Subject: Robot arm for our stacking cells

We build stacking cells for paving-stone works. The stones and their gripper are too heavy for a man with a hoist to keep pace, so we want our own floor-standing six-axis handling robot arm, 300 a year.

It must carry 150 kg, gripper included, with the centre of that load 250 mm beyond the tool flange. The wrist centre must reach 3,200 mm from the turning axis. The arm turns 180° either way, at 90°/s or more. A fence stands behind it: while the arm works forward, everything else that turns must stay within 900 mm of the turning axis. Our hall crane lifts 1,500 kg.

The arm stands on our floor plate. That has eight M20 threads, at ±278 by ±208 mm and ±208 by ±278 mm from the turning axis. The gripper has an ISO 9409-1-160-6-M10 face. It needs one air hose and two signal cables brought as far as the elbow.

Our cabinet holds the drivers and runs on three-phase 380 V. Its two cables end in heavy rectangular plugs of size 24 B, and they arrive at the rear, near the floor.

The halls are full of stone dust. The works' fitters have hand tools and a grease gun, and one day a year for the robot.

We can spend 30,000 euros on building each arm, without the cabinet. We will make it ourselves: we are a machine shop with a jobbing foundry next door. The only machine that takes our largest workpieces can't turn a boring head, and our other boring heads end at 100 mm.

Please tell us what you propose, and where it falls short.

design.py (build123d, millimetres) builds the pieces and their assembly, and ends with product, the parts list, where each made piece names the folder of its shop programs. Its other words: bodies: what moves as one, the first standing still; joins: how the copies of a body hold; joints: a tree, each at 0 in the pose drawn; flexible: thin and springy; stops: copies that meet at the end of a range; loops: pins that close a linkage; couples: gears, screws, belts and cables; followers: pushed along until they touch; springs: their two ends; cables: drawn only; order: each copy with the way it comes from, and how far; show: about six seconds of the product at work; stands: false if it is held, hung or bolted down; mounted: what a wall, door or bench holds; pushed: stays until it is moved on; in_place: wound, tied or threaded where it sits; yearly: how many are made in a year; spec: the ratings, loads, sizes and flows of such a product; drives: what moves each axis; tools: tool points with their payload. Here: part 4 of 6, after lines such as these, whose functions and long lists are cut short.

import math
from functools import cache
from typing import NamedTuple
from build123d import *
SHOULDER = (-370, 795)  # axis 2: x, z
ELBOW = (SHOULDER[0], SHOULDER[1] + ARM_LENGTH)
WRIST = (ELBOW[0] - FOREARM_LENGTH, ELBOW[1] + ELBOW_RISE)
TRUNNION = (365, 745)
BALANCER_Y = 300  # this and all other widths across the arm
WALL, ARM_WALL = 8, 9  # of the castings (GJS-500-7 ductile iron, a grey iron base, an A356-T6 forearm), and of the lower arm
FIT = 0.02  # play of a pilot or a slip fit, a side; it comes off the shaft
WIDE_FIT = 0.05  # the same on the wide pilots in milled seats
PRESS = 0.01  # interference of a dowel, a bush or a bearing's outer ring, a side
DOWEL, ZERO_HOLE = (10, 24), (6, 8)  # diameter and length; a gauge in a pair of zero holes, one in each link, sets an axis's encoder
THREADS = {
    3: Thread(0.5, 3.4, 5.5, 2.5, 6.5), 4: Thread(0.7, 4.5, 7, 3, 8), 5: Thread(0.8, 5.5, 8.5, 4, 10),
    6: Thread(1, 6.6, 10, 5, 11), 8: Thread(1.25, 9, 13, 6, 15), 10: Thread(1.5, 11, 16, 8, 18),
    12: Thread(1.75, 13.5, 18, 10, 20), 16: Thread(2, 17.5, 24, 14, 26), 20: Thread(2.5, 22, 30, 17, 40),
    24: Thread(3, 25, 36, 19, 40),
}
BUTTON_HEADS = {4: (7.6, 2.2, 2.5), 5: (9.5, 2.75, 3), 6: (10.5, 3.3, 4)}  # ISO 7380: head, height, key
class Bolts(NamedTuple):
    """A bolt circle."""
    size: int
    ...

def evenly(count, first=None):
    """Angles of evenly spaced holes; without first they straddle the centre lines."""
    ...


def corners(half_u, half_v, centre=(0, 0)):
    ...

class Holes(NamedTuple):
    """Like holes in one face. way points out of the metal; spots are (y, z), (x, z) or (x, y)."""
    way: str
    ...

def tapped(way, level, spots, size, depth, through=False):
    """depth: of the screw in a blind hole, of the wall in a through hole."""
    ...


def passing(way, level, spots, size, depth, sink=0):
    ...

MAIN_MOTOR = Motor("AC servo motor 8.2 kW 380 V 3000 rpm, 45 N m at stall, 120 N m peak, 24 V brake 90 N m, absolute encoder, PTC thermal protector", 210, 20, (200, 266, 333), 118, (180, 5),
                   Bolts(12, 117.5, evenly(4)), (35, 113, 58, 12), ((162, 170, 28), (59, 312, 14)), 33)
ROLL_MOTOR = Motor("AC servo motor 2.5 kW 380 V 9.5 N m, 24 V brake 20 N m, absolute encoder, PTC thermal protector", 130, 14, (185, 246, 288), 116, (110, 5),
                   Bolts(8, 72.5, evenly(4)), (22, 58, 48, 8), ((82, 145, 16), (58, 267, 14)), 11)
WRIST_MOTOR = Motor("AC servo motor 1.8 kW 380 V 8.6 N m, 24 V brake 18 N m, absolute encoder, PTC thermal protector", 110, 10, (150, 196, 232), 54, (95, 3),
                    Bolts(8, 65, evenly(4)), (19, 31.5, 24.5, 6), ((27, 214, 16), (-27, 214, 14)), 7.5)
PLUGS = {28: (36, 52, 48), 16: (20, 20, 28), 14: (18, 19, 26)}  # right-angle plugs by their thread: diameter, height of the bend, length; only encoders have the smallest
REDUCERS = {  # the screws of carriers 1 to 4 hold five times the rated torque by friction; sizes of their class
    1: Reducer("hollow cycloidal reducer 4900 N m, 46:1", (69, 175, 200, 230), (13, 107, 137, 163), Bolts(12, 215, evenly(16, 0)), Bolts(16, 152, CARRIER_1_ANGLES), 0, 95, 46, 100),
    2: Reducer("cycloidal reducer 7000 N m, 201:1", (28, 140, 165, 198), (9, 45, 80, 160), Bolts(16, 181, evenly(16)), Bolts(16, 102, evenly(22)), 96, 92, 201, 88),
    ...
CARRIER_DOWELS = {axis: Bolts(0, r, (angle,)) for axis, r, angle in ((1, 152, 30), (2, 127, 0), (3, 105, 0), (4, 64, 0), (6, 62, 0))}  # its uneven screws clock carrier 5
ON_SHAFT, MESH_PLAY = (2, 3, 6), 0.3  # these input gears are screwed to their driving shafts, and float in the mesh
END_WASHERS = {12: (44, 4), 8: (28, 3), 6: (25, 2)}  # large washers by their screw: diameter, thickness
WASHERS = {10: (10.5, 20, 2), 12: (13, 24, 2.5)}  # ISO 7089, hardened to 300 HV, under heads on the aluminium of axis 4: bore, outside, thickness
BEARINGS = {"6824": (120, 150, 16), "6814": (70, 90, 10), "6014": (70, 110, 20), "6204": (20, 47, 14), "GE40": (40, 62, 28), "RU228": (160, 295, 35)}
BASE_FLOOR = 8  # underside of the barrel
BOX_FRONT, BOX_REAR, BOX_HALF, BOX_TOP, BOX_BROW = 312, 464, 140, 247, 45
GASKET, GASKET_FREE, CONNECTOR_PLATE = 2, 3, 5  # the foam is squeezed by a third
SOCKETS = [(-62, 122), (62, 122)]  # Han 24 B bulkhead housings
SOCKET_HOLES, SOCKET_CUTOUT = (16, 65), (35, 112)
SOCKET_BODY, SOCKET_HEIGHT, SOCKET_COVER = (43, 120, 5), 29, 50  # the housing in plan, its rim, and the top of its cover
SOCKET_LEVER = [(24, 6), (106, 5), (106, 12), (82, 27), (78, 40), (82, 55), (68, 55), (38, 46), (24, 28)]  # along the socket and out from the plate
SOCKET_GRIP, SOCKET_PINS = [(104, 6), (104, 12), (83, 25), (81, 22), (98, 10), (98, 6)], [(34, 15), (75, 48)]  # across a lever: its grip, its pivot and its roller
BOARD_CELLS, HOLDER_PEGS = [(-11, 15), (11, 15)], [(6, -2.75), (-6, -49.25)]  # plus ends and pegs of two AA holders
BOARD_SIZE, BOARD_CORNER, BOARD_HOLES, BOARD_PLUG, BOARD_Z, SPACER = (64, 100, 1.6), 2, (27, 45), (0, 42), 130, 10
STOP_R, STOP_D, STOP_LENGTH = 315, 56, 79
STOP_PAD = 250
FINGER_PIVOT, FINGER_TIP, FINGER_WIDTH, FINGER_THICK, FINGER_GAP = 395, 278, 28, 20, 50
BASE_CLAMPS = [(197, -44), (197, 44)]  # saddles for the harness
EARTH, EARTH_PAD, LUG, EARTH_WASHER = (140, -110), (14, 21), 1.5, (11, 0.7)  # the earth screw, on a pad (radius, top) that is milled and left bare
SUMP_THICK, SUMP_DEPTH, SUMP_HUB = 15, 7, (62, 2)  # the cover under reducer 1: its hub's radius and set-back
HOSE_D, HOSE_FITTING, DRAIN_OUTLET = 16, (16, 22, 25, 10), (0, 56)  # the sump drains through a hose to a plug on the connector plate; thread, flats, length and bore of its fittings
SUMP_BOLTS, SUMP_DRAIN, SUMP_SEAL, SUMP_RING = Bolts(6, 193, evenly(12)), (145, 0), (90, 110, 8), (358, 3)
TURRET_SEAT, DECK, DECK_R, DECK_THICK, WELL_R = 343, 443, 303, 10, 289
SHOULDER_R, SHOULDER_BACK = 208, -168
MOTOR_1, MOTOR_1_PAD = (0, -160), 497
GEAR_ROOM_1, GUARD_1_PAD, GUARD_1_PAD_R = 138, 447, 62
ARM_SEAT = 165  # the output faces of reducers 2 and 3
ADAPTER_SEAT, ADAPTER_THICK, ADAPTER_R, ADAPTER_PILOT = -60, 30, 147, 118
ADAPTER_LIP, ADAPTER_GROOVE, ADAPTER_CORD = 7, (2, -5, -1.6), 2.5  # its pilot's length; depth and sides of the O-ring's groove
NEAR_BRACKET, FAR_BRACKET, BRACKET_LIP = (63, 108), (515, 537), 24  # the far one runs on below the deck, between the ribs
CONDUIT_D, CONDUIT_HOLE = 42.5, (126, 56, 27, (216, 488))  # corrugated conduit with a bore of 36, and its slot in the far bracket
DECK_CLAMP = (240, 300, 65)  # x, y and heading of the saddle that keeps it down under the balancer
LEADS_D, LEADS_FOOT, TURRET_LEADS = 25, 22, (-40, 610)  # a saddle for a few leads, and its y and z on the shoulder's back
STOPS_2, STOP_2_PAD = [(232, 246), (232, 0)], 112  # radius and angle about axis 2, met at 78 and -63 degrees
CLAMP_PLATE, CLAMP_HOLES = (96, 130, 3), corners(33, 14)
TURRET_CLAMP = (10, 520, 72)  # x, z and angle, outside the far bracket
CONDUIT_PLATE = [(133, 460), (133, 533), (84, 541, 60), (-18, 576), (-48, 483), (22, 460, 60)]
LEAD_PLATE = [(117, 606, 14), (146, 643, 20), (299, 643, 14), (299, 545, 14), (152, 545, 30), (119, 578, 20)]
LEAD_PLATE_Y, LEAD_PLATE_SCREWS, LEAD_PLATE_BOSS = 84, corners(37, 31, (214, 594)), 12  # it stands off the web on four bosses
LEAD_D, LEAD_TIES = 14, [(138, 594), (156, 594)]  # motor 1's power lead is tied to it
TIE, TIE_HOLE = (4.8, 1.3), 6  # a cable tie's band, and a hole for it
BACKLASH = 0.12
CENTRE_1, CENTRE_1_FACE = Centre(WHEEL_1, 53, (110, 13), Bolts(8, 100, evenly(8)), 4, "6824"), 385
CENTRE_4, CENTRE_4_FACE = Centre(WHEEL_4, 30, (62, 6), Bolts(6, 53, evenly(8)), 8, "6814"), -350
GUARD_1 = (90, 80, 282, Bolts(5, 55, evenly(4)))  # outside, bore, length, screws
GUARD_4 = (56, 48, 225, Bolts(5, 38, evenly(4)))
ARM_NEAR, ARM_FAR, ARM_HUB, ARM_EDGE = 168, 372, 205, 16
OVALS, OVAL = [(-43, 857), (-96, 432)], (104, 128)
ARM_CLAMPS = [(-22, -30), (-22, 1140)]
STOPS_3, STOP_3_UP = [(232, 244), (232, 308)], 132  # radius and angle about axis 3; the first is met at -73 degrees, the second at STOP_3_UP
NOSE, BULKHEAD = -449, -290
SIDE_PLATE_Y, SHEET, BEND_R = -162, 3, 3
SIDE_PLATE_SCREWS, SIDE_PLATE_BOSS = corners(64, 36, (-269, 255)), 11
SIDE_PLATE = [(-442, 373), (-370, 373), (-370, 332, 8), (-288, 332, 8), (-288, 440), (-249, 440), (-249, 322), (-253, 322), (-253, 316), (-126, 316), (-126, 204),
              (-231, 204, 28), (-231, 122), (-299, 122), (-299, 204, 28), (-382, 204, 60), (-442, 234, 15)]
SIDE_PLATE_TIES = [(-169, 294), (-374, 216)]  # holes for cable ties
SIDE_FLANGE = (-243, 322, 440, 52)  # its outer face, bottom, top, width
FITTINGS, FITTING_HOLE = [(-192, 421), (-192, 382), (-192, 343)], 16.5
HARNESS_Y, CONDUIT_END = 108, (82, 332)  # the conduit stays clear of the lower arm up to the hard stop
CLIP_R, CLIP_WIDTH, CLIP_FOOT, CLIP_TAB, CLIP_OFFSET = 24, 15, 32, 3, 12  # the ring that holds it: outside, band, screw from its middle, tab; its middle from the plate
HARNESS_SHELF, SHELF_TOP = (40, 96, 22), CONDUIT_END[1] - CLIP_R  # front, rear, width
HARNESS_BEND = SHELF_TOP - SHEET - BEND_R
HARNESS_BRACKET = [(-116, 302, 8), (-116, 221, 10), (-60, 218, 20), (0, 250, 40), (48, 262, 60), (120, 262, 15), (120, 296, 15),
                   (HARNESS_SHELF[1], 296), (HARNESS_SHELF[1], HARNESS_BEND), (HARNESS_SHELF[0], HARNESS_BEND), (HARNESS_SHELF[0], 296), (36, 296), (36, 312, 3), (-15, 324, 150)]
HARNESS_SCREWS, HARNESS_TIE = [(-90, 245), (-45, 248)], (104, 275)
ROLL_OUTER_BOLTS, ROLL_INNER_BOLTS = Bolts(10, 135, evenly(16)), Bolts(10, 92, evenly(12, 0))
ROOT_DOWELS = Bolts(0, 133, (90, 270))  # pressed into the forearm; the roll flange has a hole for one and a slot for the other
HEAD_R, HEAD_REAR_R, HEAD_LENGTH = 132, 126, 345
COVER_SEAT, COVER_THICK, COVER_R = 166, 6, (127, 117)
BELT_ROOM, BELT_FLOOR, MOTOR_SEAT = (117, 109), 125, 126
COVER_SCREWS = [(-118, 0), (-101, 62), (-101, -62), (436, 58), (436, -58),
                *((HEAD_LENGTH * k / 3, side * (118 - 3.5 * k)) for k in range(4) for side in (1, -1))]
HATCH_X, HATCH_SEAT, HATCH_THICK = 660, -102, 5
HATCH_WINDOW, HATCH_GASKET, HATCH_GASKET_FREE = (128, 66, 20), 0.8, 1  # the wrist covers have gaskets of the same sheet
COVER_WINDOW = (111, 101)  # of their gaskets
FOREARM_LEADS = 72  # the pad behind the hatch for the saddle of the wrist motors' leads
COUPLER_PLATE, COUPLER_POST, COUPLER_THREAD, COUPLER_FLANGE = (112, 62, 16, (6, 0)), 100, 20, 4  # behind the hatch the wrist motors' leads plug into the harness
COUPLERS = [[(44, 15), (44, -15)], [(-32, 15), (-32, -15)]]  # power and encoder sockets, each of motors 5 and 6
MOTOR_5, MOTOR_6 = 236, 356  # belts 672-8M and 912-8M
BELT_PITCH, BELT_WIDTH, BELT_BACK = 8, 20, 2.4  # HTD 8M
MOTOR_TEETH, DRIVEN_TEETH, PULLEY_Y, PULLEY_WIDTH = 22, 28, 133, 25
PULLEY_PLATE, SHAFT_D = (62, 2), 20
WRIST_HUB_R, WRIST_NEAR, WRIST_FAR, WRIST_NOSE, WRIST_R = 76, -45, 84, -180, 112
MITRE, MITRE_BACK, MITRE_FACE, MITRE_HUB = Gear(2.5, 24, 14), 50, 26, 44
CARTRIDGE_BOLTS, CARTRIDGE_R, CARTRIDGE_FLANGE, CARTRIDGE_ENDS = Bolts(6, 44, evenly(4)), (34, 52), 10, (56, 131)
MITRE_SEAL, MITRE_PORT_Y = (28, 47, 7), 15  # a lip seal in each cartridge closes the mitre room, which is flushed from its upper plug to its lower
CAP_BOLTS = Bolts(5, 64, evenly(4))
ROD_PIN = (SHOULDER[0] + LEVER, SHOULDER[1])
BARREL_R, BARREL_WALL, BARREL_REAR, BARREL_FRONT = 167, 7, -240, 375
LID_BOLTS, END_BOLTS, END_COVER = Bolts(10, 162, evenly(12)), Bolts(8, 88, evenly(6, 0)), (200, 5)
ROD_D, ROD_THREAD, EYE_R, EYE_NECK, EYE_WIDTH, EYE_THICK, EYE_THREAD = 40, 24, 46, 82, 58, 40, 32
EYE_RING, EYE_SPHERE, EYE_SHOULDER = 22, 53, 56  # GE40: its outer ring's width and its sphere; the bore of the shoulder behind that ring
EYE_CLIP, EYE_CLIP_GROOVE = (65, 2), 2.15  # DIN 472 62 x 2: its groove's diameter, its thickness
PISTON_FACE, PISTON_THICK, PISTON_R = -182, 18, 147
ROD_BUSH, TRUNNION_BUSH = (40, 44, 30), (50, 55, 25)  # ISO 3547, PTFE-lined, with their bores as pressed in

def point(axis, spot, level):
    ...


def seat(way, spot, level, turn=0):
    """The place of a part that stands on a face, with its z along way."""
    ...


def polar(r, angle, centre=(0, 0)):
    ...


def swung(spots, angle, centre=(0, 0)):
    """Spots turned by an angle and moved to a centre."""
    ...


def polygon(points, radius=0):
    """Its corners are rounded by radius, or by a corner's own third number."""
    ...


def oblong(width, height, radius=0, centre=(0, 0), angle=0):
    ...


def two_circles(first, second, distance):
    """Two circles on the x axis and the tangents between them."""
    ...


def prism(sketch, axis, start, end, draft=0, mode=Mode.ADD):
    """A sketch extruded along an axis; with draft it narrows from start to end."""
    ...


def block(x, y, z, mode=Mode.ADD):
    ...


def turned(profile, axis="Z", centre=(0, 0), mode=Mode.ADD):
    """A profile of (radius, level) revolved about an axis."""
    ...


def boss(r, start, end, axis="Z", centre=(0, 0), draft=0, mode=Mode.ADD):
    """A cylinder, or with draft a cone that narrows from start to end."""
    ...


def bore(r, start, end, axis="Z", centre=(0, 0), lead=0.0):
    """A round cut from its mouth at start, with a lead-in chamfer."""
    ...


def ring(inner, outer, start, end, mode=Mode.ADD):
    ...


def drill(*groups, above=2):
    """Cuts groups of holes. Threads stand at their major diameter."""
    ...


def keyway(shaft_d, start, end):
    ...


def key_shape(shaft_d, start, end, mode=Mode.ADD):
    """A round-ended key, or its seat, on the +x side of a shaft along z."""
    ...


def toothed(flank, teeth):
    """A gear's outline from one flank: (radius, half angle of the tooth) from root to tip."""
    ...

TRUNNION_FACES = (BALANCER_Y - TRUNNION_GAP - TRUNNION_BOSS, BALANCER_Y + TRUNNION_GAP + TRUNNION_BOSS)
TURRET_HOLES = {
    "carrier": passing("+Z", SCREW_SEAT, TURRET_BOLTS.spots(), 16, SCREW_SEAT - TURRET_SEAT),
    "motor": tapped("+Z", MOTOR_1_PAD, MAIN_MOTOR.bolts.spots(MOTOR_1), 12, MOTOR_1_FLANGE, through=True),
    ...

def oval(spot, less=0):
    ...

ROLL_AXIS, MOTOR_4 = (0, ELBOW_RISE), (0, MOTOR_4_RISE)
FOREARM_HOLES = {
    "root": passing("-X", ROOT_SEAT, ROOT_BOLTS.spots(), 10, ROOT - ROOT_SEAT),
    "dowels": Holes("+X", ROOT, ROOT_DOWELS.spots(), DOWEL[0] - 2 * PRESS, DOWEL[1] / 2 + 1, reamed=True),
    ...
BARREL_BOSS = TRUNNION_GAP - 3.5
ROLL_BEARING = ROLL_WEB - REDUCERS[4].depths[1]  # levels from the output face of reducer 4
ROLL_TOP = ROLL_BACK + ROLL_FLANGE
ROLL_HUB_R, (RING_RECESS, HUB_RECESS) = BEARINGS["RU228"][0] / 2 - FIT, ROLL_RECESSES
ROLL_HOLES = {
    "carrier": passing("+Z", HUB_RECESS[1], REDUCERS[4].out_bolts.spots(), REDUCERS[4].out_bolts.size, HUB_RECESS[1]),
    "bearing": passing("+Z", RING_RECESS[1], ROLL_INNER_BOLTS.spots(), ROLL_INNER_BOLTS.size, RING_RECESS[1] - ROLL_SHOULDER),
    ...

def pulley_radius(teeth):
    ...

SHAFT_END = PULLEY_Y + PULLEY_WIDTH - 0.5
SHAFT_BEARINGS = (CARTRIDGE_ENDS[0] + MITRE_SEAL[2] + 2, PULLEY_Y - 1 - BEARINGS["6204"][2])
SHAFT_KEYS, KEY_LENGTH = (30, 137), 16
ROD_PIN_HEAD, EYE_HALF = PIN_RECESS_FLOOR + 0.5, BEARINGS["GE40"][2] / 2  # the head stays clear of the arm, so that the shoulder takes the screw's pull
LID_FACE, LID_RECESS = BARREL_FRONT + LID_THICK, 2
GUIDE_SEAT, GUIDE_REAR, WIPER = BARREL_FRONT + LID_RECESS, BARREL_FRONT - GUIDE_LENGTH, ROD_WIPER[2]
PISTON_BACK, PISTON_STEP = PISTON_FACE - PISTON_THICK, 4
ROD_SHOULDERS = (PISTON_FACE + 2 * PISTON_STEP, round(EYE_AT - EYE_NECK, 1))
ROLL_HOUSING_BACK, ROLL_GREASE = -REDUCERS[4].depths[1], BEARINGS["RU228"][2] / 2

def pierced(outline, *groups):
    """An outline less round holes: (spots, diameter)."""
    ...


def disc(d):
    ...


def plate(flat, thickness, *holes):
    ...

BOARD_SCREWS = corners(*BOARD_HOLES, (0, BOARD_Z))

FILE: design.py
def make_cover_gasket():
    with BuildSketch() as flat:
        add(pierced(two_circles(*COVER_R, HEAD_LENGTH), (COVER_SCREWS, THREADS[5].clearance)))
        add(two_circles(*COVER_WINDOW, HEAD_LENGTH), mode=Mode.SUBTRACT)
    return plate(flat.sketch, HATCH_GASKET_FREE)


COUPLER_POSTS = [(0, -LEADS_FOOT), (0, LEADS_FOOT)]


def coupler_flat():
    return pierced(oblong(*COUPLER_PLATE), (COUPLER_POSTS, 6.6), (COUPLERS[0] + COUPLERS[1], COUPLER_THREAD + 0.5))


def make_coupler_plate():
    return plate(coupler_flat(), SHEET)


FINGER_HOLES = [Holes("+Z", FINGER_THICK, [(0, 0)], 16.1, FINGER_THICK, reamed=True)]


def finger_flat():
    with BuildSketch() as flat:
        Circle(22)
        with Locations(((FINGER_TIP - FINGER_PIVOT) / 2, 0)):
            SlotOverall(FINGER_PIVOT - FINGER_TIP, FINGER_WIDTH)
        fillet(flat.vertices().filter_by_position(Axis.X, -25, -10), 10)
    return flat.sketch


def make_stop_finger():
    return plate(finger_flat(), FINGER_THICK, *FINGER_HOLES)


def clamp_flat():
    return pierced(oblong(*CLAMP_PLATE[:2], 4), (CLAMP_HOLES, 6.6))


def make_clamp_plate():
    return plate(clamp_flat(), CLAMP_PLATE[2])


def conduit_flat():
    return pierced(polygon(CONDUIT_PLATE, 5), (TURRET_HOLES["clamp"].spots, 6.6))


def make_conduit_plate():
    return plate(conduit_flat(), CLAMP_PLATE[2])


def lead_flat():
    eyes = [(x, z + side * (LEAD_D + TIE[1]) / 2) for x, z in LEAD_TIES for side in (1, -1)]
    return pierced(polygon(LEAD_PLATE), (LEAD_PLATE_SCREWS, THREADS[10].clearance), (eyes, TIE_HOLE))


def make_lead_plate():
    return plate(lead_flat(), SHEET)


def harness_flat():
    return pierced(polygon(HARNESS_BRACKET), (HARNESS_SCREWS, THREADS[8].clearance), ([HARNESS_TIE], TIE_HOLE))


def make_harness_bracket():
    """A low plate with a shelf for the conduit's clip."""
    front, rear, width = HARNESS_SHELF
    with BuildPart() as part:
        extrude(harness_flat(), SHEET, dir=(0, 0, 1))
        with BuildSketch(Plane.YZ.offset(front)) as bend:
            with Locations((HARNESS_BEND, -BEND_R)):
                Circle(SHEET + BEND_R)
                Circle(BEND_R, mode=Mode.SUBTRACT)
                Rectangle(20, 20, align=Align.MIN, mode=Mode.INTERSECT)
            with Locations((SHELF_TOP, -BEND_R)):
                Rectangle(SHEET, width - BEND_R, align=Align.MAX)
        extrude(bend.sketch, rear - front, dir=(1, 0, 0))
        drill(passing("+Y", SHELF_TOP, [(CONDUIT_END[0] - CLIP_FOOT, -CLIP_OFFSET)], 6, SHEET))
    return part.part


def side_flat():
    return pierced(polygon(SIDE_PLATE), (SIDE_PLATE_SCREWS, 6.6), (SIDE_PLATE_TIES, 5))


def make_side_plate():
    """Carries the user's air and signal fittings on a bent flange."""
    outer, low, high, width = SIDE_FLANGE
    start = outer - SHEET - BEND_R
    with BuildPart() as part:
        extrude(side_flat(), SHEET, dir=(0, 0, 1))
        with BuildSketch(Plane.XZ.offset(-high)) as bend:
            with Locations((start, SHEET + BEND_R)):
                Circle(SHEET + BEND_R)
                Circle(BEND_R, mode=Mode.SUBTRACT)
                Rectangle(20, 20, align=(Align.MIN, Align.MAX), mode=Mode.INTERSECT)
            with Locations((outer, SHEET + BEND_R)):
                Rectangle(SHEET, width - SHEET - BEND_R, align=(Align.MAX, Align.MIN))
        extrude(bend.sketch, high - low, dir=(0, -1, 0))
        drill(Holes("+X", outer, [(z, SIDE_PLATE_Y - y) for y, z in FITTINGS], FITTING_HOLE, SHEET))
    return part.part


def end_cover_flat():
    return pierced(disc(END_COVER[0]), (END_BOLTS.spots(), 9))


def make_end_cover():
    return plate(end_cover_flat(), END_COVER[1])


def cap_flat():
    return pierced(disc(2 * CAP_BOLTS.r + 18), ([(0, 0)], BEARINGS["6014"][1] - 10), (CAP_BOLTS.spots(), 5.5))


def make_bearing_cap():
    return plate(cap_flat(), SHEET)


def pulley_plate_flat():
    return pierced(disc(PULLEY_PLATE[0]), ([(0, 0)], 6.6))


def make_pulley_plate():
    return plate(pulley_plate_flat(), PULLEY_PLATE[1])


# ================================================================ Plug and board
PLUG_FACE, PLUG_COLLAR = 2.5, 13


def make_oval_plug():
    """Closes a core hole of the lower arm; its collar is squeezed by the cast edge."""
    with BuildPart() as plug:
        extrude(oval((0, 0), -4), PLUG_FACE)
        extrude(oval((0, 0), -0.8), -PLUG_COLLAR)
        extrude(oval((0, 0), 3.5), -PLUG_COLLAR, mode=Mode.SUBTRACT)
    return plug.part


def make_battery_board():
    with BuildPart() as board:
        extrude(pierced(oblong(*BOARD_SIZE[:2], BOARD_CORNER), (corners(*BOARD_HOLES), 3.2), ([peg for cell in BOARD_CELLS for peg in swung(HOLDER_PEGS, 0, cell)], 2.65)), BOARD_SIZE[2])
    return board.part


# ================================================================ Bought units
def motor_bearings(motor):
    """Bore radius, outer radius, width and the two levels of a motor's bearings."""
    inner, width = motor.shaft[0] / 2 + 4, round(0.08 * motor.frame)
    return inner, inner + round(0.09 * motor.frame), width, (4, motor.ends[0] - width - 2)


def motor_rotor_profile(motor, play=0.0):
    """Journals, magnet drum, brake disc and code disc; with play, the room that they turn in."""
    journal, _, width, (front, rear) = motor_bearings(motor)
    stator, brake, _ = motor.ends
    steps = [(journal, motor.shaft[2] - motor.shaft[1], front + width + 0.05), (journal + 3, front + width + 0.05, rear - 0.05), (0.26 * motor.frame, front + width + 8, rear - 8),
             (journal, rear - 0.05, stator + 18), (0.32 * motor.frame, stator + 12, stator + 18), (5, stator + 18, brake + 6), (0.28 * motor.cap, brake + 4, brake + 6)]
    return [(r + play, start - play, end + play) for r, start, end in steps]


def motor_sockets(motor):
    return [Holes("+X" if x > 0 else "-X", x, [(0, z)], size, 8, size, 8) for x, z, size in motor.sockets]


def motor_section(motor):
    """The finned frame, with a channel to each flange screw."""
    with BuildSketch() as frame:
        add(oblong(motor.frame - 2, motor.frame - 2, 8))
        reach = THREADS[motor.bolts.size].head_d / 2 + 3
        for angle in motor.bolts.angles:
            with Locations(polar(motor.bolts.r + 20, angle)):
                SlotOverall(40 + 2 * reach, 2 * reach, rotation=angle, mode=Mode.SUBTRACT)
        for angle in evenly(4, 0):
            for k in range(-2, 3):
                add(oblong(6, 0.025 * motor.frame, 0, swung([(motor.frame / 2 - 1, 0.06 * motor.frame * k)], angle)[0], angle), mode=Mode.SUBTRACT)
    return frame.sketch


def motor_room(motor):
    for r, start, end in motor_rotor_profile(motor, 0.5):
        bore(r, start, end)


def make_motor_stator(motor):
    spigot_r, (_, outer, width, levels) = motor.spigot[0] / 2, motor_bearings(motor)
    (x, z, size), _ = motor.sockets
    with BuildPart() as stator:
        extrude(oblong(motor.frame, motor.frame, 0.07 * motor.frame), motor.flange)
        extrude(motor_section(motor), motor.ends[0])
        turned([(0, 0), (spigot_r - FIT, 0), (spigot_r - FIT, -motor.spigot[1], 0.5), (0, -motor.spigot[1])])
        if motor is not WRIST_MOTOR:
            ring(spigot_r - 1.6, spigot_r, -3.9, -1.3, Mode.SUBTRACT)
            prism(oblong(2.3 * size, 2.1 * size, 5, (0, z)), "X", motor.frame / 2 - 6, x)
            drill(motor_sockets(motor)[0])
        motor_room(motor)
        for level in levels:
            bore(outer, level, level + width)
        drill(passing("+Z", motor.flange, motor.bolts.spots(), motor.bolts.size, motor.flange))
    return stator.part


def motor_shaft_hole(motor):
    return tapped("-Z", -motor.shaft[1], [(0, 0)], motor.shaft[3], 2.3 * motor.shaft[3])


def make_motor_rotor(motor):
    d, length, keyed, _ = motor.shaft
    with BuildPart() as rotor:
        turned([(0, -length), (d / 2 - 0.01, -length, 1), (d / 2 - 0.01, keyed - length), (0, keyed - length)])
        for r, start, end in motor_rotor_profile(motor):
            boss(r - 0.03, start, end)
        key_shape(d, 3 - length, keyed - length - 3)
        drill(motor_shaft_hole(motor))
    return rotor.part


def make_motor_bearing(motor):
    inner, outer, width, _ = motor_bearings(motor)
    with BuildPart() as bearing:
        ring(inner, outer, 0, width)
    return bearing.part


def make_motor_brake(motor):
    stator, brake, _ = motor.ends
    with BuildPart() as part:
        prism(motor_section(motor), "Z", stator, brake)
        if motor is MAIN_MOTOR:  # the fins run on across the rear face
            for angle in evenly(4, 0):
                for k in range(-2, 3):
                    prism(oblong(40, 0.025 * motor.frame, 0, swung([(motor.frame / 2 - 22, 0.06 * motor.frame * k)], angle)[0], angle), "Z", brake - 5, brake, mode=Mode.SUBTRACT)
        motor_room(motor)
    return part.part


def make_motor_encoder(motor):
    _, brake, end = motor.ends
    with BuildPart() as cap:
        with BuildSketch(Plane.XY.offset(brake)) as outline:
            Rectangle(motor.cap, motor.cap)
            chamfer(outline.vertices(), 0.22 * motor.cap)
        extrude(amount=end - brake)
        chamfer(cap.edges().group_by(Axis.Z)[-1], 3)
        bore(0.32 * motor.cap, brake, end - 6)
        drill(*(socket for socket in motor_sockets(motor) if socket.spots[0][1] > brake))
    return cap.part


def make_encoder_board(motor):
    with BuildPart() as board:
        boss(0.32 * motor.cap, motor.ends[1] + 8, motor.ends[1] + 9.6)
        block((-5, 5), (-5, 5), (motor.ends[1] + 9.6, motor.ends[1] + 11))
    return board.part


def make_plug(size):
    d, height, length = PLUGS[size]
    bend = 0.6 * d
    with BuildPart() as plug:
        turned([(0, -7), (size / 2, -7, 0.5), (size / 2, 0), (d / 2, 0), (d / 2, height - bend - 2, 1), (0.42 * d, height - bend - 2), (0.42 * d, height - bend), (0, height - bend)])
        revolve(Plane.XY.offset(height - bend) * disc(0.84 * d), Axis((bend, 0, height - bend), (0, 1, 0)), 90)
        turned([(0, bend), (0.42 * d, bend), (0.42 * d, length - 0.4 * d), (d / 2, length - 0.4 * d), (d / 2, length, 0.1 * d), (0, length)], "X", (0, height))
    return plug.part


def main_bearings(unit):
    """Bore radius, outer radius, width and the two levels of a reducer's angular-contact bearings."""
    carrier, width = unit.radii[1], round(0.13 * unit.radii[1])
    return carrier - round(0.05 * carrier), carrier + round(0.07 * carrier), width, (-unit.depths[0] - 7 - width, 4 - unit.depths[3]) * unit.borne


def sealed_pilot(unit):
    """The radius that centres a reducer in its link and has the O-ring: the case's or the flange's."""
    return unit.radii[3 if unit.depths[1] < unit.o_ring < unit.depths[2] else 2]


def input_collar(axis):
    return {1: -66, 4: -30, 5: -24}[axis]


CASE_HOLES = {1: tapped("-Z", -REDUCERS[1].depths[3], SUMP_BOLTS.spots(), SUMP_BOLTS.size, 10)}


def make_reducer_case(axis):
    unit = REDUCERS[axis]
    (_, carrier, case, flange), (rim, front, back, rear) = unit.radii, unit.depths
    (_, outer, width, levels), pilot = main_bearings(unit), case - WIDE_FIT
    with BuildPart() as part:
        turned([(carrier + 1, -rim), (pilot, -rim, 1), (pilot, -front), (flange - WIDE_FIT, -front, 1), (flange - WIDE_FIT, -back, 1), (pilot, -back), (pilot, -rear, 1), (carrier + 1, -rear)])
        for level in levels:
            bore(outer, level, level + width)
        bore(carrier + 7, -rim, -rim - 5)
        ring(sealed_pilot(unit) - 2.4, sealed_pilot(unit), -unit.o_ring - 2, -unit.o_ring + 2, Mode.SUBTRACT)
        drill(passing("+Z", -front, unit.case_bolts.spots(), unit.case_bolts.size, back - front))
        if axis in CASE_HOLES:
            drill(CASE_HOLES[axis])
    return part.part


def carrier_holes(axis):
    unit = REDUCERS[axis]
    size, rear = unit.out_bolts.size, unit.depths[3]
    return passing("-Z", -rear, unit.out_bolts.spots(), size, rear, sink=rear - unit.grip) if unit.grip else tapped("+Z", 0, unit.out_bolts.spots(), size, 1.8 * size)


def make_reducer_carrier(axis):
    """The output: carrier, crankshafts and cycloid discs as one, without the ways that the grease takes through them"""
    unit = REDUCERS[axis]
    (hole, carrier, _, _), rear = unit.radii, unit.depths[3]
    inner, _, width, levels = main_bearings(unit)
    with BuildPart() as part:
        turned([(hole + 0.05, 0), (carrier - WIDE_FIT, 0, 1), (carrier - WIDE_FIT, -rear), (hole + 0.05, -rear)])
        for level in levels:
            ring(inner - 0.03, carrier, level - 0.03, level + width + 0.03, Mode.SUBTRACT)
        if axis in ON_SHAFT:
            bore(hole + MESH_PLAY, -rear, 0, lead=1)
        else:
            bore(hole + 6, input_collar(axis) - 0.05, input_collar(axis) + 6.05)
        if axis in CARRIER_DOWELS:
            drill(Holes("+Z", 0, CARRIER_DOWELS[axis].spots(), DOWEL[0] - 2 * PRESS, DOWEL[1] / 2))
        if axis == 1:
            ring(GUARD_1[0] / 2 + 0.3, hole + 1, -rear, 12 - rear)
        if axis == 4:
            ring(GUARD_4[0] / 2 + 0.3, hole + 1, -12, 0)
        drill(carrier_holes(axis))
    return part.part


def make_main_bearing(axis):
    inner, outer, width, _ = main_bearings(REDUCERS[axis])
    with BuildPart() as bearing:
        ring(inner, outer, 0, width)
    return bearing.part


def make_output_seal(axis):
    carrier, rim = REDUCERS[axis].radii[1], REDUCERS[axis].depths[0]
    with BuildPart() as seal:
        turned([(carrier + 7, -rim), (carrier + 7, -rim - 5), (carrier + 5.5, -rim - 5), (carrier + 5.5, -rim - 1.5), (carrier + 2, -rim - 1.5), (carrier, -rim - 4.5), (carrier, -rim - 2.5), (carrier + 1.5, -rim)])
    return seal.part


SLEEVE_1_FACE = CENTRE_1_FACE + CENTRE_1.recess[1] - TURRET_SEAT
ROLL_FACE = NOSE - REDUCERS[4].depths[1]
SLEEVE_4_FACE = ROLL_FACE - CENTRE_4_FACE - CENTRE_4.recess[1]
MOTOR_FACE = ADAPTER_SEAT - ADAPTER_THICK
TOOL_SEAT = WRIST_NOSE - REDUCERS[6].depths[2]
INPUT_HOLES = {
    1: tapped("+Z", SLEEVE_1_FACE, CENTRE_1.bolts.spots(), 8, 15, through=True),
    4: tapped("-Z", SLEEVE_4_FACE, CENTRE_4.bolts.spots(), 6, 15, through=True),
    5: tapped("-Z", -WRIST_NEAR - SHAFT_END, [(0, 0)], 6, 14),
}


SOCKETS_ON_SHAFT = {  # shaft's diameter, the levels of its shoulder and its end; size and grip of the screw
    **dict.fromkeys((2, 3), (MAIN_MOTOR.shaft[0], MOTOR_FACE + MAIN_MOTOR.shaft[1] - MAIN_MOTOR.shaft[2] - ARM_SEAT, MOTOR_FACE + MAIN_MOTOR.shaft[1] - ARM_SEAT, 12, 56)),
    6: (SHAFT_D, TOOL_SEAT + PULLEY_Y - 1, TOOL_SEAT + SHAFT_END, 6, 27),
}


def make_reducer_input(axis):
    """The input gear, without its teeth. Those of reducers 1, 4 and 5 run in the carrier's own bearings."""
    outer = REDUCERS[axis].radii[0]
    with BuildPart() as part:
        if axis in ON_SHAFT:  # keyed on the driving shaft, and drawn against its shoulder by a screw
            d, shoulder, end, size, grip = SOCKETS_ON_SHAFT[axis]
            turned([(0, shoulder), (0.7 * d, shoulder), (0.7 * d, shoulder + 1), (outer, shoulder + 1), (outer, -12, 1), (0, -12)])
            bore(d / 2, shoulder, end + 1, lead=0.5)
            keyway(d, shoulder, end + 1)
            drill(passing("+Z", -12, [(0, 0)], size, -12 - end, sink=-12 - end - grip))
        elif axis == 5:  # a keyed shaft for the pulley
            shoulder, end = 1 - WRIST_NEAR - PULLEY_Y, -WRIST_NEAR - SHAFT_END
            turned([(0, -12), (outer, -12), (outer, shoulder, 0.5), (SHAFT_D / 2 - 0.01, shoulder), (SHAFT_D / 2 - 0.01, end, 0.5), (0, end)])
            boss(outer + 5, input_collar(axis), input_collar(axis) + 6)
            key_shape(SHAFT_D, end + 3, end + 3 + KEY_LENGTH)
        else:  # a sleeve, with a head for the centre gear
            centre, face = (CENTRE_1, SLEEVE_1_FACE) if axis == 1 else (CENTRE_4, SLEEVE_4_FACE)
            boss(outer + 5, input_collar(axis), input_collar(axis) + 6)
            boss(outer, input_collar(axis) + (-4 if axis == 1 else 10), face)
            boss(centre.recess[0] - FIT, face - math.copysign(15, face), face)
            bore(centre.bore, 200, -200)
        if axis in INPUT_HOLES:
            drill(INPUT_HOLES[axis])
    return part.part


def make_mitre_gear():
    """Straight mitre gear with its cone's apex at the origin and a tooth on +x."""
    pitch_r = MITRE.module * MITRE.teeth / 2
    cone, base = pitch_r * math.sqrt(2), math.asin(math.sin(math.pi / 4) * math.cos(math.radians(20)))

    def roll(angle):
        angle = max(angle, base)
        return math.acos(math.cos(angle) / math.cos(base)) / math.sin(base) - math.acos(math.tan(base) / math.tan(angle))

    half = (math.pi * MITRE.module / 2 - BACKLASH) / (2 * pitch_r) + roll(math.pi / 4)
    angles = [math.pi / 4 + math.atan(MITRE.module * (0.45 * k - 1.25) / cone) for k in range(6)]
    toe, outside = 2 * pitch_r * (1 - MITRE.width / cone), MITRE_HUB
    with BuildPart() as gear:
        add(Solid.make_loft([Pos(Z=z) * toothed([(z * math.tan(a), math.degrees(half - roll(a))) for a in angles], MITRE.teeth) for z in (16, MITRE_BACK + 1)], ruled=True))
        turned([(0, MITRE_FACE), (toe - MITRE_FACE, MITRE_FACE), (toe - 17, 17), (2 * pitch_r - 17, 17), (outside / 2, 2 * pitch_r - outside / 2), (outside / 2, MITRE_BACK), (0, MITRE_BACK)], mode=Mode.INTERSECT)
        bore(SHAFT_D / 2, MITRE_BACK, 10, lead=0.5)
        keyway(SHAFT_D, 10, MITRE_BACK)
    return gear.part


def make_belt(distance):
    """Its teeth are left out"""
    driven, driving = pulley_radius(DRIVEN_TEETH), pulley_radius(MOTOR_TEETH)
    with BuildPart() as belt:
        extrude(two_circles(driven + BELT_BACK, driving + BELT_BACK, distance), BELT_WIDTH / 2, both=True)
        extrude(two_circles(driven, driving, distance), BELT_WIDTH / 2, both=True, mode=Mode.SUBTRACT)
    return belt.part


def make_bearing_ring(name, outer):
    """Both rings are drawn at the bearing's whole width, without balls or sphere"""
    inside, outside, width = BEARINGS[name]
    race = (inside + 0.32 * (outside - inside)) / 2
    with BuildPart() as part:
        ring(*((race + 0.05, outside / 2) if outer else (inside / 2, race)), 0, width)
    return part.part


def make_floating_bearing(name, outer):
    """Its balls, which alone locate the outer ring, are drawn as a rib on the inner ring"""
    inside, outside, width = BEARINGS[name]
    race, play = (inside + 0.32 * (outside - inside)) / 2, 0.05 * outer
    with BuildPart() as part:
        add(make_bearing_ring(name, outer))
        ring(race, race + 0.25 * width + play, 0.3 * width - play, 0.7 * width + play, Mode.SUBTRACT if outer else Mode.ADD)
    return part.part


def make_eye_bearing(outer):
    inside, outside, width = BEARINGS["GE40"]
    half = (EYE_RING if outer else width) / 2
    with BuildPart() as part:
        ring(inside / 2, outside / 2, -half, half)
        Sphere(EYE_SPHERE / 2 + 0.03 * outer, mode=Mode.SUBTRACT if outer else Mode.INTERSECT)
    return part.part


def make_circlip():
    """Its lugs are left out"""
    with BuildPart() as clip:
        boss(EYE_CLIP[0] / 2, 0, EYE_CLIP[1])
        bore(EYE_CLIP[0] / 2 - 4.5, 0, EYE_CLIP[1], centre=(-1, 0))
        block((-EYE_CLIP[0], 0), (-7, 7), (0, EYE_CLIP[1]), Mode.SUBTRACT)
    return clip.part


ROLL_RING_HOLES = {
    "inner": tapped("+Z", BEARINGS["RU228"][2], ROLL_INNER_BOLTS.spots(), ROLL_INNER_BOLTS.size, BEARINGS["RU228"][2], through=True),
    "outer": passing("+Z", BEARINGS["RU228"][2], ROLL_OUTER_BOLTS.spots(), ROLL_OUTER_BOLTS.size, BEARINGS["RU228"][2]),
    "grease": tapped("+Y", BEARINGS["RU228"][1] / 2, [(0, ROLL_GREASE)], 6, 8),
}


def make_roll_bearing(outer):
    """Its crossed rollers are drawn as a V on the inner ring, and its seals are left out"""
    inside, outside, width = BEARINGS["RU228"]
    race, edge = (inside + outside) / 4 + 0.05 * outer, (outside if outer else inside) / 2
    with BuildPart() as part:
        turned([(edge, 0, 1), (race, 0), (race, width / 2 - 8), (race + 8, width / 2), (race, width / 2 + 8), (race, width), (edge, width, 1)])
        drill(*(ROLL_RING_HOLES[name] for name in (("outer", "grease") if outer else ("inner",))))
    return part.part


def make_bush(inside, outside, length):
    with BuildPart() as bush:
        turned([(inside / 2, 0, 0.3), (outside / 2 + PRESS, 0, 0.8), (outside / 2 + PRESS, length, 0.8), (inside / 2, length, 0.3)])
    return bush.part


def make_lip_seal(inside, outside, width):
    with BuildPart() as seal:
        turned([(outside / 2, 0), (outside / 2, width), (inside / 2 + 1.5, width), (inside / 2, width - 3), (inside / 2, width - 5), (inside / 2 + 2, width - 2), (outside / 2 - 1.5, width - 2), (outside / 2 - 1.5, 0)])
    return seal.part


def make_o_ring(inside, cord):
    with BuildPart() as o_ring:
        Torus((inside + cord) / 2, cord / 2)
    return o_ring.part


def make_spring(outside, wire, length):
    """The nested springs are wound to opposite hands, and each is drawn as a tube of its fitted length"""
    with BuildPart() as spring:
        ring(outside / 2 - wire, outside / 2, 0, length)
    return spring.part


def hexagon(across_flats, start, end, mode=Mode.ADD):
    prism(polygon(Bolts(0, across_flats / math.sqrt(3), evenly(6, 0)).spots()), "Z", start, end, mode=mode)


@cache
def make_screw(standard, size, length):
    thread = THREADS[size]
    shank = [(0, -length), (size / 2, -length, min(0.6, size / 8)), (size / 2, 0)]
    with BuildPart() as screw:
        if standard == "ISO4762":
            turned([*shank, (thread.head_d / 2, 0), (thread.head_d / 2, size, size / 10), (0, size)])
            hexagon(thread.key, 0.45 * size, size, Mode.SUBTRACT)
        elif standard == "ISO7380":
            head, height, key = BUTTON_HEADS[size]
            turned([*shank, (head / 2, 0), (head / 2, 0.15 * height), (0.45 * head, 0.4 * height), (0.33 * head, 0.78 * height), (0.2 * head, height), (0, height)])
            hexagon(key, 0.4 * height, height, Mode.SUBTRACT)
        else:
            turned([*shank, (0, 0)])
            hexagon(size / 2, -0.4 * size, 0, Mode.SUBTRACT)
    return screw.part


def make_washer(size):
    with BuildPart() as washer:
        ring(THREADS[size].clearance / 2, END_WASHERS[size][0] / 2, 0, END_WASHERS[size][1])
    return washer.part


def make_hard_washer(size):
    inside, outside, thickness = WASHERS[size]
    with BuildPart() as washer:
        ring(inside / 2, outside / 2, 0, thickness)
    return washer.part


def make_nut(size, across_flats, height):
    with BuildPart() as nut:
        hexagon(across_flats, 0, height)
        bore(size / 2, 0, height)
    return nut.part


def make_key():
    with BuildPart() as key:
        key_shape(SHAFT_D, 0, KEY_LENGTH)
    return key.part


def make_dowel():
    with BuildPart() as dowel:
        turned([(0, 0), (DOWEL[0] / 2, 0, 1), (DOWEL[0] / 2, DOWEL[1], 1), (0, DOWEL[1])])
    return dowel.part


def make_pivot_screw():
    with BuildPart() as screw:
        turned([(0, -18), (6, -18, 0.6), (6, 0), (8, 0), (8, FINGER_THICK + 0.25), (12, FINGER_THICK + 0.25), (12, FINGER_THICK + 11.25, 1), (0, FINGER_THICK + 11.25)])
        hexagon(8, FINGER_THICK + 5, FINGER_THICK + 12, Mode.SUBTRACT)
    return screw.part


def make_spacer():
    with BuildPart() as spacer:
        hexagon(5.5, 0, SPACER)
        boss(1.5, -CONNECTOR_PLATE, 0)
        bore(1.5, SPACER, SPACER - 7)
    return spacer.part


def make_post():
    with BuildPart() as post:
        hexagon(10, 0, COUPLER_POST)
        boss(3, -10, 0)
        bore(3, COUPLER_POST, COUPLER_POST - 14)
    return post.part


def make_coupler(size):
    """Panel socket on the harness's end, for a plug of that thread."""
    with BuildPart() as coupler:
        hexagon(24, 0, COUPLER_FLANGE)
        boss(COUPLER_THREAD / 2, -12, 0)
        bore(size / 2, COUPLER_FLANGE, COUPLER_FLANGE - 8)
    return coupler.part


def make_earth_washer():
    """Its teeth are left out"""
    with BuildPart() as washer:
        ring(3.2, EARTH_WASHER[0] / 2, 0, EARTH_WASHER[1])
    return washer.part


def make_socket(coding):
    """Han 24 B bulkhead housing with its insert and two locking levers; coding: the side of its two coding pins."""
    half = SOCKET_BODY[0] / 2
    with BuildPart() as socket:
        extrude(oblong(SOCKET_BODY[0], 140, 4), 4)
        extrude(oblong(*SOCKET_BODY), SOCKET_HEIGHT)
        prism(oblong(35, 110, 3), "Z", 20, SOCKET_HEIGHT, mode=Mode.SUBTRACT)
        for y in (-50, 50):
            boss(2.5, 20, 28, centre=(13 * coding, y))
        extrude(oblong(SOCKET_CUTOUT[0] - 1, SOCKET_CUTOUT[1] - 8, 3), -18)
        for end in (-1, 1):
            for side in (-1, 1):
                prism(polygon([(end * y, z) for y, z in SOCKET_LEVER], 3), "X", side * half, side * (half + 3))
            prism(polygon([(end * y, z) for y, z in SOCKET_GRIP]), "X", -half, half)
            for y, z in SOCKET_PINS:
                boss(4, -half - 4.5, half + 4.5, "X", (end * y, z))
        drill(passing("+Z", 4, corners(*SOCKET_HOLES), 4, 4))
    return socket.part


def make_socket_cover():
    """The levers hold it shut until the cabinet's cable is plugged on."""
    width, length, radius = SOCKET_BODY
    with BuildPart() as cover:
        prism(oblong(width - 0.4, length, radius), "Z", SOCKET_HEIGHT, SOCKET_COVER)
        fillet(cover.edges().group_by(Axis.Z)[-1], 4)
        prism(oblong(width - 6, length - 6, radius - 2), "Z", SOCKET_HEIGHT, SOCKET_COVER - 4, mode=Mode.SUBTRACT)
    return cover.part


def make_lug():
    with BuildPart() as lug:
        extrude(oblong(22, 12, 5, (5, 0)), LUG)
        boss(3.5, 12, 24, "X", (0, 3.5))
        bore(3.2, 0, LUG)
    return lug.part


def make_saddle(d, foot):
    """Pipe saddle for the conduit or for leads, which run along y. The rubber that packs leads in it is left out"""
    r = d / 2 + 0.2
    with BuildPart() as saddle:
        for more, mode in ((2, Mode.ADD), (0, Mode.SUBTRACT)):
            if more:
                block((-foot - 8, foot + 8), (-7, 7), (0, 2))
            with BuildPart(mode=mode):
                boss(r + more, -7, 7, "Y", (0, r))
                block((-r - more, r + more), (-7, 7), (0, r))
                block((-50, 50), (-10, 10), (-10, 0), Mode.SUBTRACT)
        drill(passing("+Z", 2, [(-foot, 0), (foot, 0)], 6, 2))
    return saddle.part


def make_conduit_clip():
    """A lined band round the conduit, which runs along y; its two ends lie on each other as a tab."""
    with BuildPart() as clip:
        boss(CLIP_R, -CLIP_WIDTH / 2, CLIP_WIDTH / 2, "Y", (0, CLIP_R))
        prism(polygon([(0, -CLIP_WIDTH / 2), (0, CLIP_WIDTH / 2), (-CLIP_FOOT - 8, CLIP_WIDTH / 2, 6), (-CLIP_FOOT - 8, -CLIP_WIDTH / 2, 6)]), "Z", 0, CLIP_TAB)
        bore(CONDUIT_D / 2 + 0.2, -CLIP_WIDTH, CLIP_WIDTH, "Y", (0, CLIP_R))
        drill(passing("+Z", CLIP_TAB, [(-CLIP_FOOT, 0)], 6, CLIP_TAB))
    return clip.part


def make_cable_tie():
    """Round a lead that runs along x, and through two holes in the sheet under it."""
    width, thick = TIE
    with BuildPart() as tie:
        for more, mode in ((thick, Mode.ADD), (0, Mode.SUBTRACT)):
            half, low, high = LEAD_D / 2 + more, -SHEET - more, LEAD_D + more
            prism(polygon([(half, low, 0.3 + more), (half, high, half - 0.1), (-half, high, half - 0.1), (-half, low, 0.3 + more)]), "X", -width / 2, width / 2, mode=mode)
        block((-4, 4), (-3, 3), (LEAD_D + 0.2, LEAD_D + 5.5))
    return tie.part


def make_fitting(thread, across_flats, length, hole, stud=12):
    """A bulkhead fitting, with its thread pointing to -z."""
    with BuildPart() as fitting:
        hexagon(across_flats, 0, 7)
        turned([(0, -stud), (thread / 2, -stud, 0.6), (thread / 2, 0), (0.46 * across_flats, 0), (0.46 * across_flats, length, 2), (0, length)])
        bore(hole / 2, length, -stud)
    return fitting.part


# ================================================================ Places
ON_BASE = Location()
ON_ARM, ON_ELBOW, ON_WRIST = (Pos(x, 0, z) for x, z in (SHOULDER, ELBOW, WRIST))

TOWARD_PIN = (point("Y", ROD_PIN, 0) - point("Y", TRUNNION, 0)).normalized()
ON_BALANCER = Plane(point("Y", TRUNNION, BALANCER_Y), Vector(0, 1, 0).cross(TOWARD_PIN), TOWARD_PIN).location
ON_CONNECTORS = seat("+X", (0, 0), BOX_REAR + GASKET)
ON_BOARD = ON_CONNECTORS * Pos(0, BOARD_Z, -SPACER) * Rot(Y=180)
ON_SIDE_PLATE = ON_ELBOW * seat("-Y", (0, 0), SIDE_PLATE_Y)
ON_LEAD_PLATE = seat("-Y", (0, 0), LEAD_PLATE_Y)
ON_HARNESS_BRACKET = ON_ELBOW * seat("-Y", (0, 0), HARNESS_Y + SHEET)

AT_REDUCER = {1: Pos(Z=TURRET_SEAT), 2: seat("+Y", SHOULDER, ARM_SEAT), 3: seat("+Y", ELBOW, ARM_SEAT), 4: ON_ELBOW * seat("-X", ROLL_AXIS, ROLL_FACE),
              5: seat("+Y", WRIST, WRIST_NEAR), 6: ON_WRIST * seat("-X", (0, 0), TOOL_SEAT)}
AT_MOTOR = {1: seat("+Z", MOTOR_1, MOTOR_1_PAD), 2: seat("-Y", SHOULDER, MOTOR_FACE, -90), 3: seat("-Y", ELBOW, MOTOR_FACE, 180), 4: ON_ELBOW * seat("+X", MOTOR_4, BULKHEAD, -90),
            5: ON_WRIST * seat("+Y", (MOTOR_5, 0), -MOTOR_SEAT, -90), 6: ON_WRIST * seat("-Y", (MOTOR_6, 0), MOTOR_SEAT, 90)}
MOTORS = {1: MAIN_MOTOR, 2: MAIN_MOTOR, 3: MAIN_MOTOR, 4: ROLL_MOTOR, 5: WRIST_MOTOR, 6: WRIST_MOTOR}
MOTOR_KINDS = {"Main motor": (1, 2, 3), "Roll motor": (4,), "Wrist motor": (5, 6)}
AT_ROTOR = {**AT_MOTOR, 1: AT_MOTOR[1] * Rot(Z=90)}  # a tooth of pinion 1 points to axis 1
AT_INPUT = {**AT_REDUCER, 2: AT_REDUCER[2] * Rot(Z=90), 3: AT_REDUCER[3] * Rot(Z=180), 6: AT_REDUCER[6] * Rot(Z=180 / MITRE.teeth)}
AT_CARTRIDGE = [ON_WRIST * seat("+Y", (0, 0), 0), ON_WRIST * seat("-X", (0, 0), 0)]
AT_MITRE = [AT_CARTRIDGE[0], AT_CARTRIDGE[1] * Rot(Z=180 / MITRE.teeth)]
AT_CENTRE_1, AT_CENTRE_4 = Pos(Z=CENTRE_1_FACE), ON_ELBOW * seat("+X", ROLL_AXIS, CENTRE_4_FACE)
AT_GUARD_1, AT_GUARD_4 = Pos(Z=GUARD_1_PAD), AT_REDUCER[4] * Pos(Z=HUB_RECESS[1])
AT_ROLL_BEARING = AT_REDUCER[4] * Pos(Z=ROLL_BEARING)
AT_STOP = seat("-Z", (-STOP_R, 0), TURRET_SEAT)
AT_SUMP = AT_REDUCER[1] * Pos(Z=-REDUCERS[1].depths[3])
AT_SUMP_FITTING, AT_OUTLET = AT_SUMP * seat("-Z", SUMP_DRAIN, -SUMP_THICK), ON_CONNECTORS * seat("-Z", DRAIN_OUTLET, 0)
AT_TURRET_CLAMP, AT_DECK_CLAMP = seat("+Y", TURRET_CLAMP[:2], FAR_BRACKET[1], -TURRET_CLAMP[2]), seat("+Z", DECK_CLAMP[:2], DECK, DECK_CLAMP[2] - 90)
AT_INPUT_COVER = seat("-Y", WRIST, WRIST_NEAR - REDUCERS[5].depths[2])
AT_EARTH = seat("+Z", EARTH, EARTH_PAD[1], 20)
AT_POSTS = ON_WRIST * seat("-Y", (HATCH_X, 0), FOREARM_LEADS - 2)
AT_COUPLERS = AT_POSTS * Pos(Z=COUPLER_POST)
AT_STOP_BLOCK = Pos(FINGER_PIVOT, 0, STOP_PAD)
AT_ROD_PIN = seat("+Y", ROD_PIN, ROD_PIN_HEAD)
AT_EYE = ON_BALANCER * Plane((0, 0, ROD_SHOULDERS[1] + EYE_NECK), (0, 0, -1), (0, 1, 0)).location
AT_HATCH = ON_WRIST * seat("-Y", (HATCH_X, 0), HATCH_SEAT - HATCH_GASKET)
AT_CAP = seat("+Y", WRIST, MOTOR_SEAT)
AT_CLIP = ON_ELBOW * Pos(CONDUIT_END[0], HARNESS_Y + SHEET + CLIP_OFFSET, SHELF_TOP)
AT_END_COVER = ON_BALANCER * seat("-Z", (0, 0), BARREL_REAR)
SPRING_LENGTHS = (BARREL_FRONT - PISTON_FACE, GUIDE_SEAT - PISTON_FACE - PISTON_STEP)


def on_shaft(axis, beyond=0):
    """On a rotor's shoulder, with z running out along the shaft."""
    return AT_ROTOR[axis] * Pos(Z=MOTORS[axis].shaft[2] - MOTORS[axis].shaft[1] - beyond) * Rot(X=180)


def at_plug(axis, socket):
    x, z, _ = MOTORS[axis].sockets[socket]
    turn = {1: (-90, 0), 2: (0, 0), 3: (0, 0), 4: (180, 180), 5: (0, 0), 6: (180, 180)}[axis][socket]  # those of the wrist motors face their couplers
    return AT_MOTOR[axis] * seat("+X" if x > 0 else "-X", (0, z), x, turn)


def at_coupler(axis, socket):
    """The plug at the other end of a wrist motor's lead."""
    return AT_COUPLERS * seat("+Z", COUPLERS[socket][axis - 5], SHEET + COUPLER_FLANGE, 180)


def spread(frames, spots, level=0, way="+Z"):
    return [frame * seat(way, spot, level) for frame in (frames if isinstance(frames, list) else [frames]) for spot in spots]


def over(frames, holes, rise=0):
    """Places for screws in a group of holes: on its counterbore's floor, or rise above its face."""
    level = holes.level + (rise - (holes.sink[1] if holes.sink else 0)) * (1 if holes.way[0] == "+" else -1)
    return spread(frames, holes.spots, level, holes.way)


def flange_of(axis):
    return REDUCERS[axis].depths[2] - REDUCERS[axis].depths[1]


# Pieces with several copies
PLACES = {
    "Socket": spread(ON_CONNECTORS, SOCKETS[:1], CONNECTOR_PLATE),
    "Signal socket": spread(ON_CONNECTORS, SOCKETS[1:], CONNECTOR_PLATE),
    "Spacer": spread(ON_CONNECTORS, BOARD_SCREWS, 0, "-Z"),
    "Motor adapter": [seat("-Y", SHOULDER, ADAPTER_SEAT, 90), seat("-Y", ELBOW, ADAPTER_SEAT)],
    "Buffer": [*(seat("+Y", polar(r, angle, SHOULDER), STOP_2_PAD, -angle - 90) for r, angle in STOPS_2), *(seat("-Y", polar(r, angle, ELBOW), ARM_NEAR, angle + 90) for r, angle in STOPS_3)],
    "Lead saddle": [seat("+X", TURRET_LEADS, SHOULDER_BACK), ON_WRIST * seat("-Y", (HATCH_X, 0), FOREARM_LEADS, 90)],
    "Lead plate washer": spread(ON_LEAD_PLATE, LEAD_PLATE_SCREWS, SHEET),
    "Cable tie": spread(ON_LEAD_PLATE, LEAD_TIES, SHEET),
    "Clamp plate": spread(ON_ARM, ARM_CLAMPS, ARM_HUB, "+Y"),
    "Oval plug": spread(ON_ARM, OVALS, ARM_NEAR, "-Y"),
    "Trunnion pin": [seat(way, TRUNNION, y) for way, y in zip(("-Y", "+Y"), TRUNNION_FACES)],
    "Trunnion bush": [ON_BALANCER * seat(way, (0, 0), side * (BARREL_BOSS - TRUNNION_BUSH[2])) for way, side in (("-Y", -1), ("+Y", 1))],
    "Rod bush": [ON_BALANCER * Pos(Z=z) for z in (GUIDE_REAR, LID_FACE - WIPER - ROD_BUSH[2])],
    "Fitting": spread(ON_ELBOW, FITTINGS, SIDE_FLANGE[0], "+X"),
    "Fitting nut": spread(ON_ELBOW, FITTINGS, SIDE_FLANGE[0] - SHEET, "-X"),
    "Dowel": spread(AT_REDUCER[4], ROOT_DOWELS.spots(), ROLL_TOP - DOWEL[1] / 2),
    "Carrier 4 washer": over(AT_REDUCER[4], ROLL_HOLES["carrier"]),
    "Roll flange washer": over(AT_REDUCER[4], ROLL_HOLES["bearing"]),
    "Forearm washer": over(ON_WRIST, FOREARM_HOLES["root"]),
    "Carrier dowel": [AT_REDUCER[axis] * Pos(*dowel.spots()[0], -DOWEL[1] / 2) for axis, dowel in CARRIER_DOWELS.items()],
    "Cover gasket": [seat("-Y", WRIST, -COVER_SEAT), seat("+Y", WRIST, COVER_SEAT)],
    "Coupler post": spread(AT_POSTS, COUPLER_POSTS),
    "Power coupler": spread(AT_COUPLERS, COUPLERS[0], SHEET),
    "Signal coupler": spread(AT_COUPLERS, COUPLERS[1], SHEET),
    "Coupler nut": spread(AT_COUPLERS, COUPLERS[0] + COUPLERS[1], 0, "-Z"),
    "Motor plate": [ON_WRIST * seat("-Y", (MOTOR_5, 0), -MOTOR_SEAT), ON_WRIST * seat("+Y", (MOTOR_6, 0), MOTOR_SEAT)],
    "Motor pulley": [on_shaft(5), on_shaft(6)],
    "Driven pulley": [seat("-Y", WRIST, -PULLEY_Y), seat("+Y", WRIST, PULLEY_Y)],
    "Cartridge": AT_CARTRIDGE,
    "Mitre shaft": AT_MITRE,
    "Bearing sleeve": AT_MITRE,
    "Mitre gear": AT_MITRE,
    "Mitre seal": [AT_CARTRIDGE[0] * Pos(Z=CARTRIDGE_ENDS[0]), AT_CARTRIDGE[1] * seat("-Z", (0, 0), CARTRIDGE_ENDS[0] + MITRE_SEAL[2])],  # the lips face the mitre room and reducer 6
    "Mitre washer": spread(AT_MITRE, [(0, 0)], MITRE_FACE, "-Z"),
    "Key": [frame * Pos(Z=z) for frame in AT_MITRE for z in SHAFT_KEYS],
    "Shaft bearing inner ring": [frame * Pos(Z=z) for frame in AT_CARTRIDGE for z in SHAFT_BEARINGS],
    "Power plug": [at_plug(axis, 0) for axis in (1, 2, 3)],
    "Small power plug": [*(at_plug(axis, 0) for axis in (4, 5, 6)), *(at_coupler(axis, 0) for axis in (5, 6))],
    "Small plug": [*(at_plug(axis, 1) for axis in MOTORS), *(at_coupler(axis, 1) for axis in (5, 6))],
    "Main motor O-ring": [AT_MOTOR[axis] * Pos(Z=-2.6) for axis in (1, 2, 3)],
}
PLACES["Shaft bearing outer ring"] = PLACES["Shaft bearing inner ring"]
PLACES["Buffer core"] = PLACES["Buffer"]
PLACES["Wrist cover"] = [frame * Pos(Z=HATCH_GASKET) for frame in PLACES["Cover gasket"]]
PLACES["Adapter O-ring"] = [frame * Pos(Z=sum(ADAPTER_GROOVE[1:]) / 2) for frame in PLACES["Motor adapter"]]
PLACES["Pulley plate"] = spread(PLACES["Motor pulley"] + PLACES["Driven pulley"], [(0, 0)], PULLEY_WIDTH)
PLACES["Saddle"] = [*spread([AT_TURRET_CLAMP, *PLACES["Clamp plate"]], [(0, side * CLAMP_HOLES[0][1]) for side in (1, -1)], CLAMP_PLATE[2]),
                    *(seat("+Z", spot, BASE_FLOOR + WALL, 90) for spot in BASE_CLAMPS), AT_DECK_CLAMP]
for kind, axes in MOTOR_KINDS.items():
    PLACES |= {f"{kind} {part}": [AT_MOTOR[axis] for axis in axes] for part in ("stator", "brake", "encoder", "encoder board")}
    PLACES[f"{kind} rotor"] = [AT_ROTOR[axis] for axis in axes]
    PLACES[f"{kind} bearing"] = [AT_MOTOR[axis] * Pos(Z=z) for axis in axes for z in motor_bearings(MOTORS[axis])[3]]
for axis, unit in REDUCERS.items():
    PLACES[f"Reducer {axis} main bearing"] = [AT_REDUCER[axis] * Pos(Z=z) for z in main_bearings(unit)[3]]

# Cap screws are class 12.9. All screws go in with thread locker, and the grease plugs with thread sealant.
CAP, BUTTON, GRUB = "ISO4762", "ISO7380", "ISO4026"
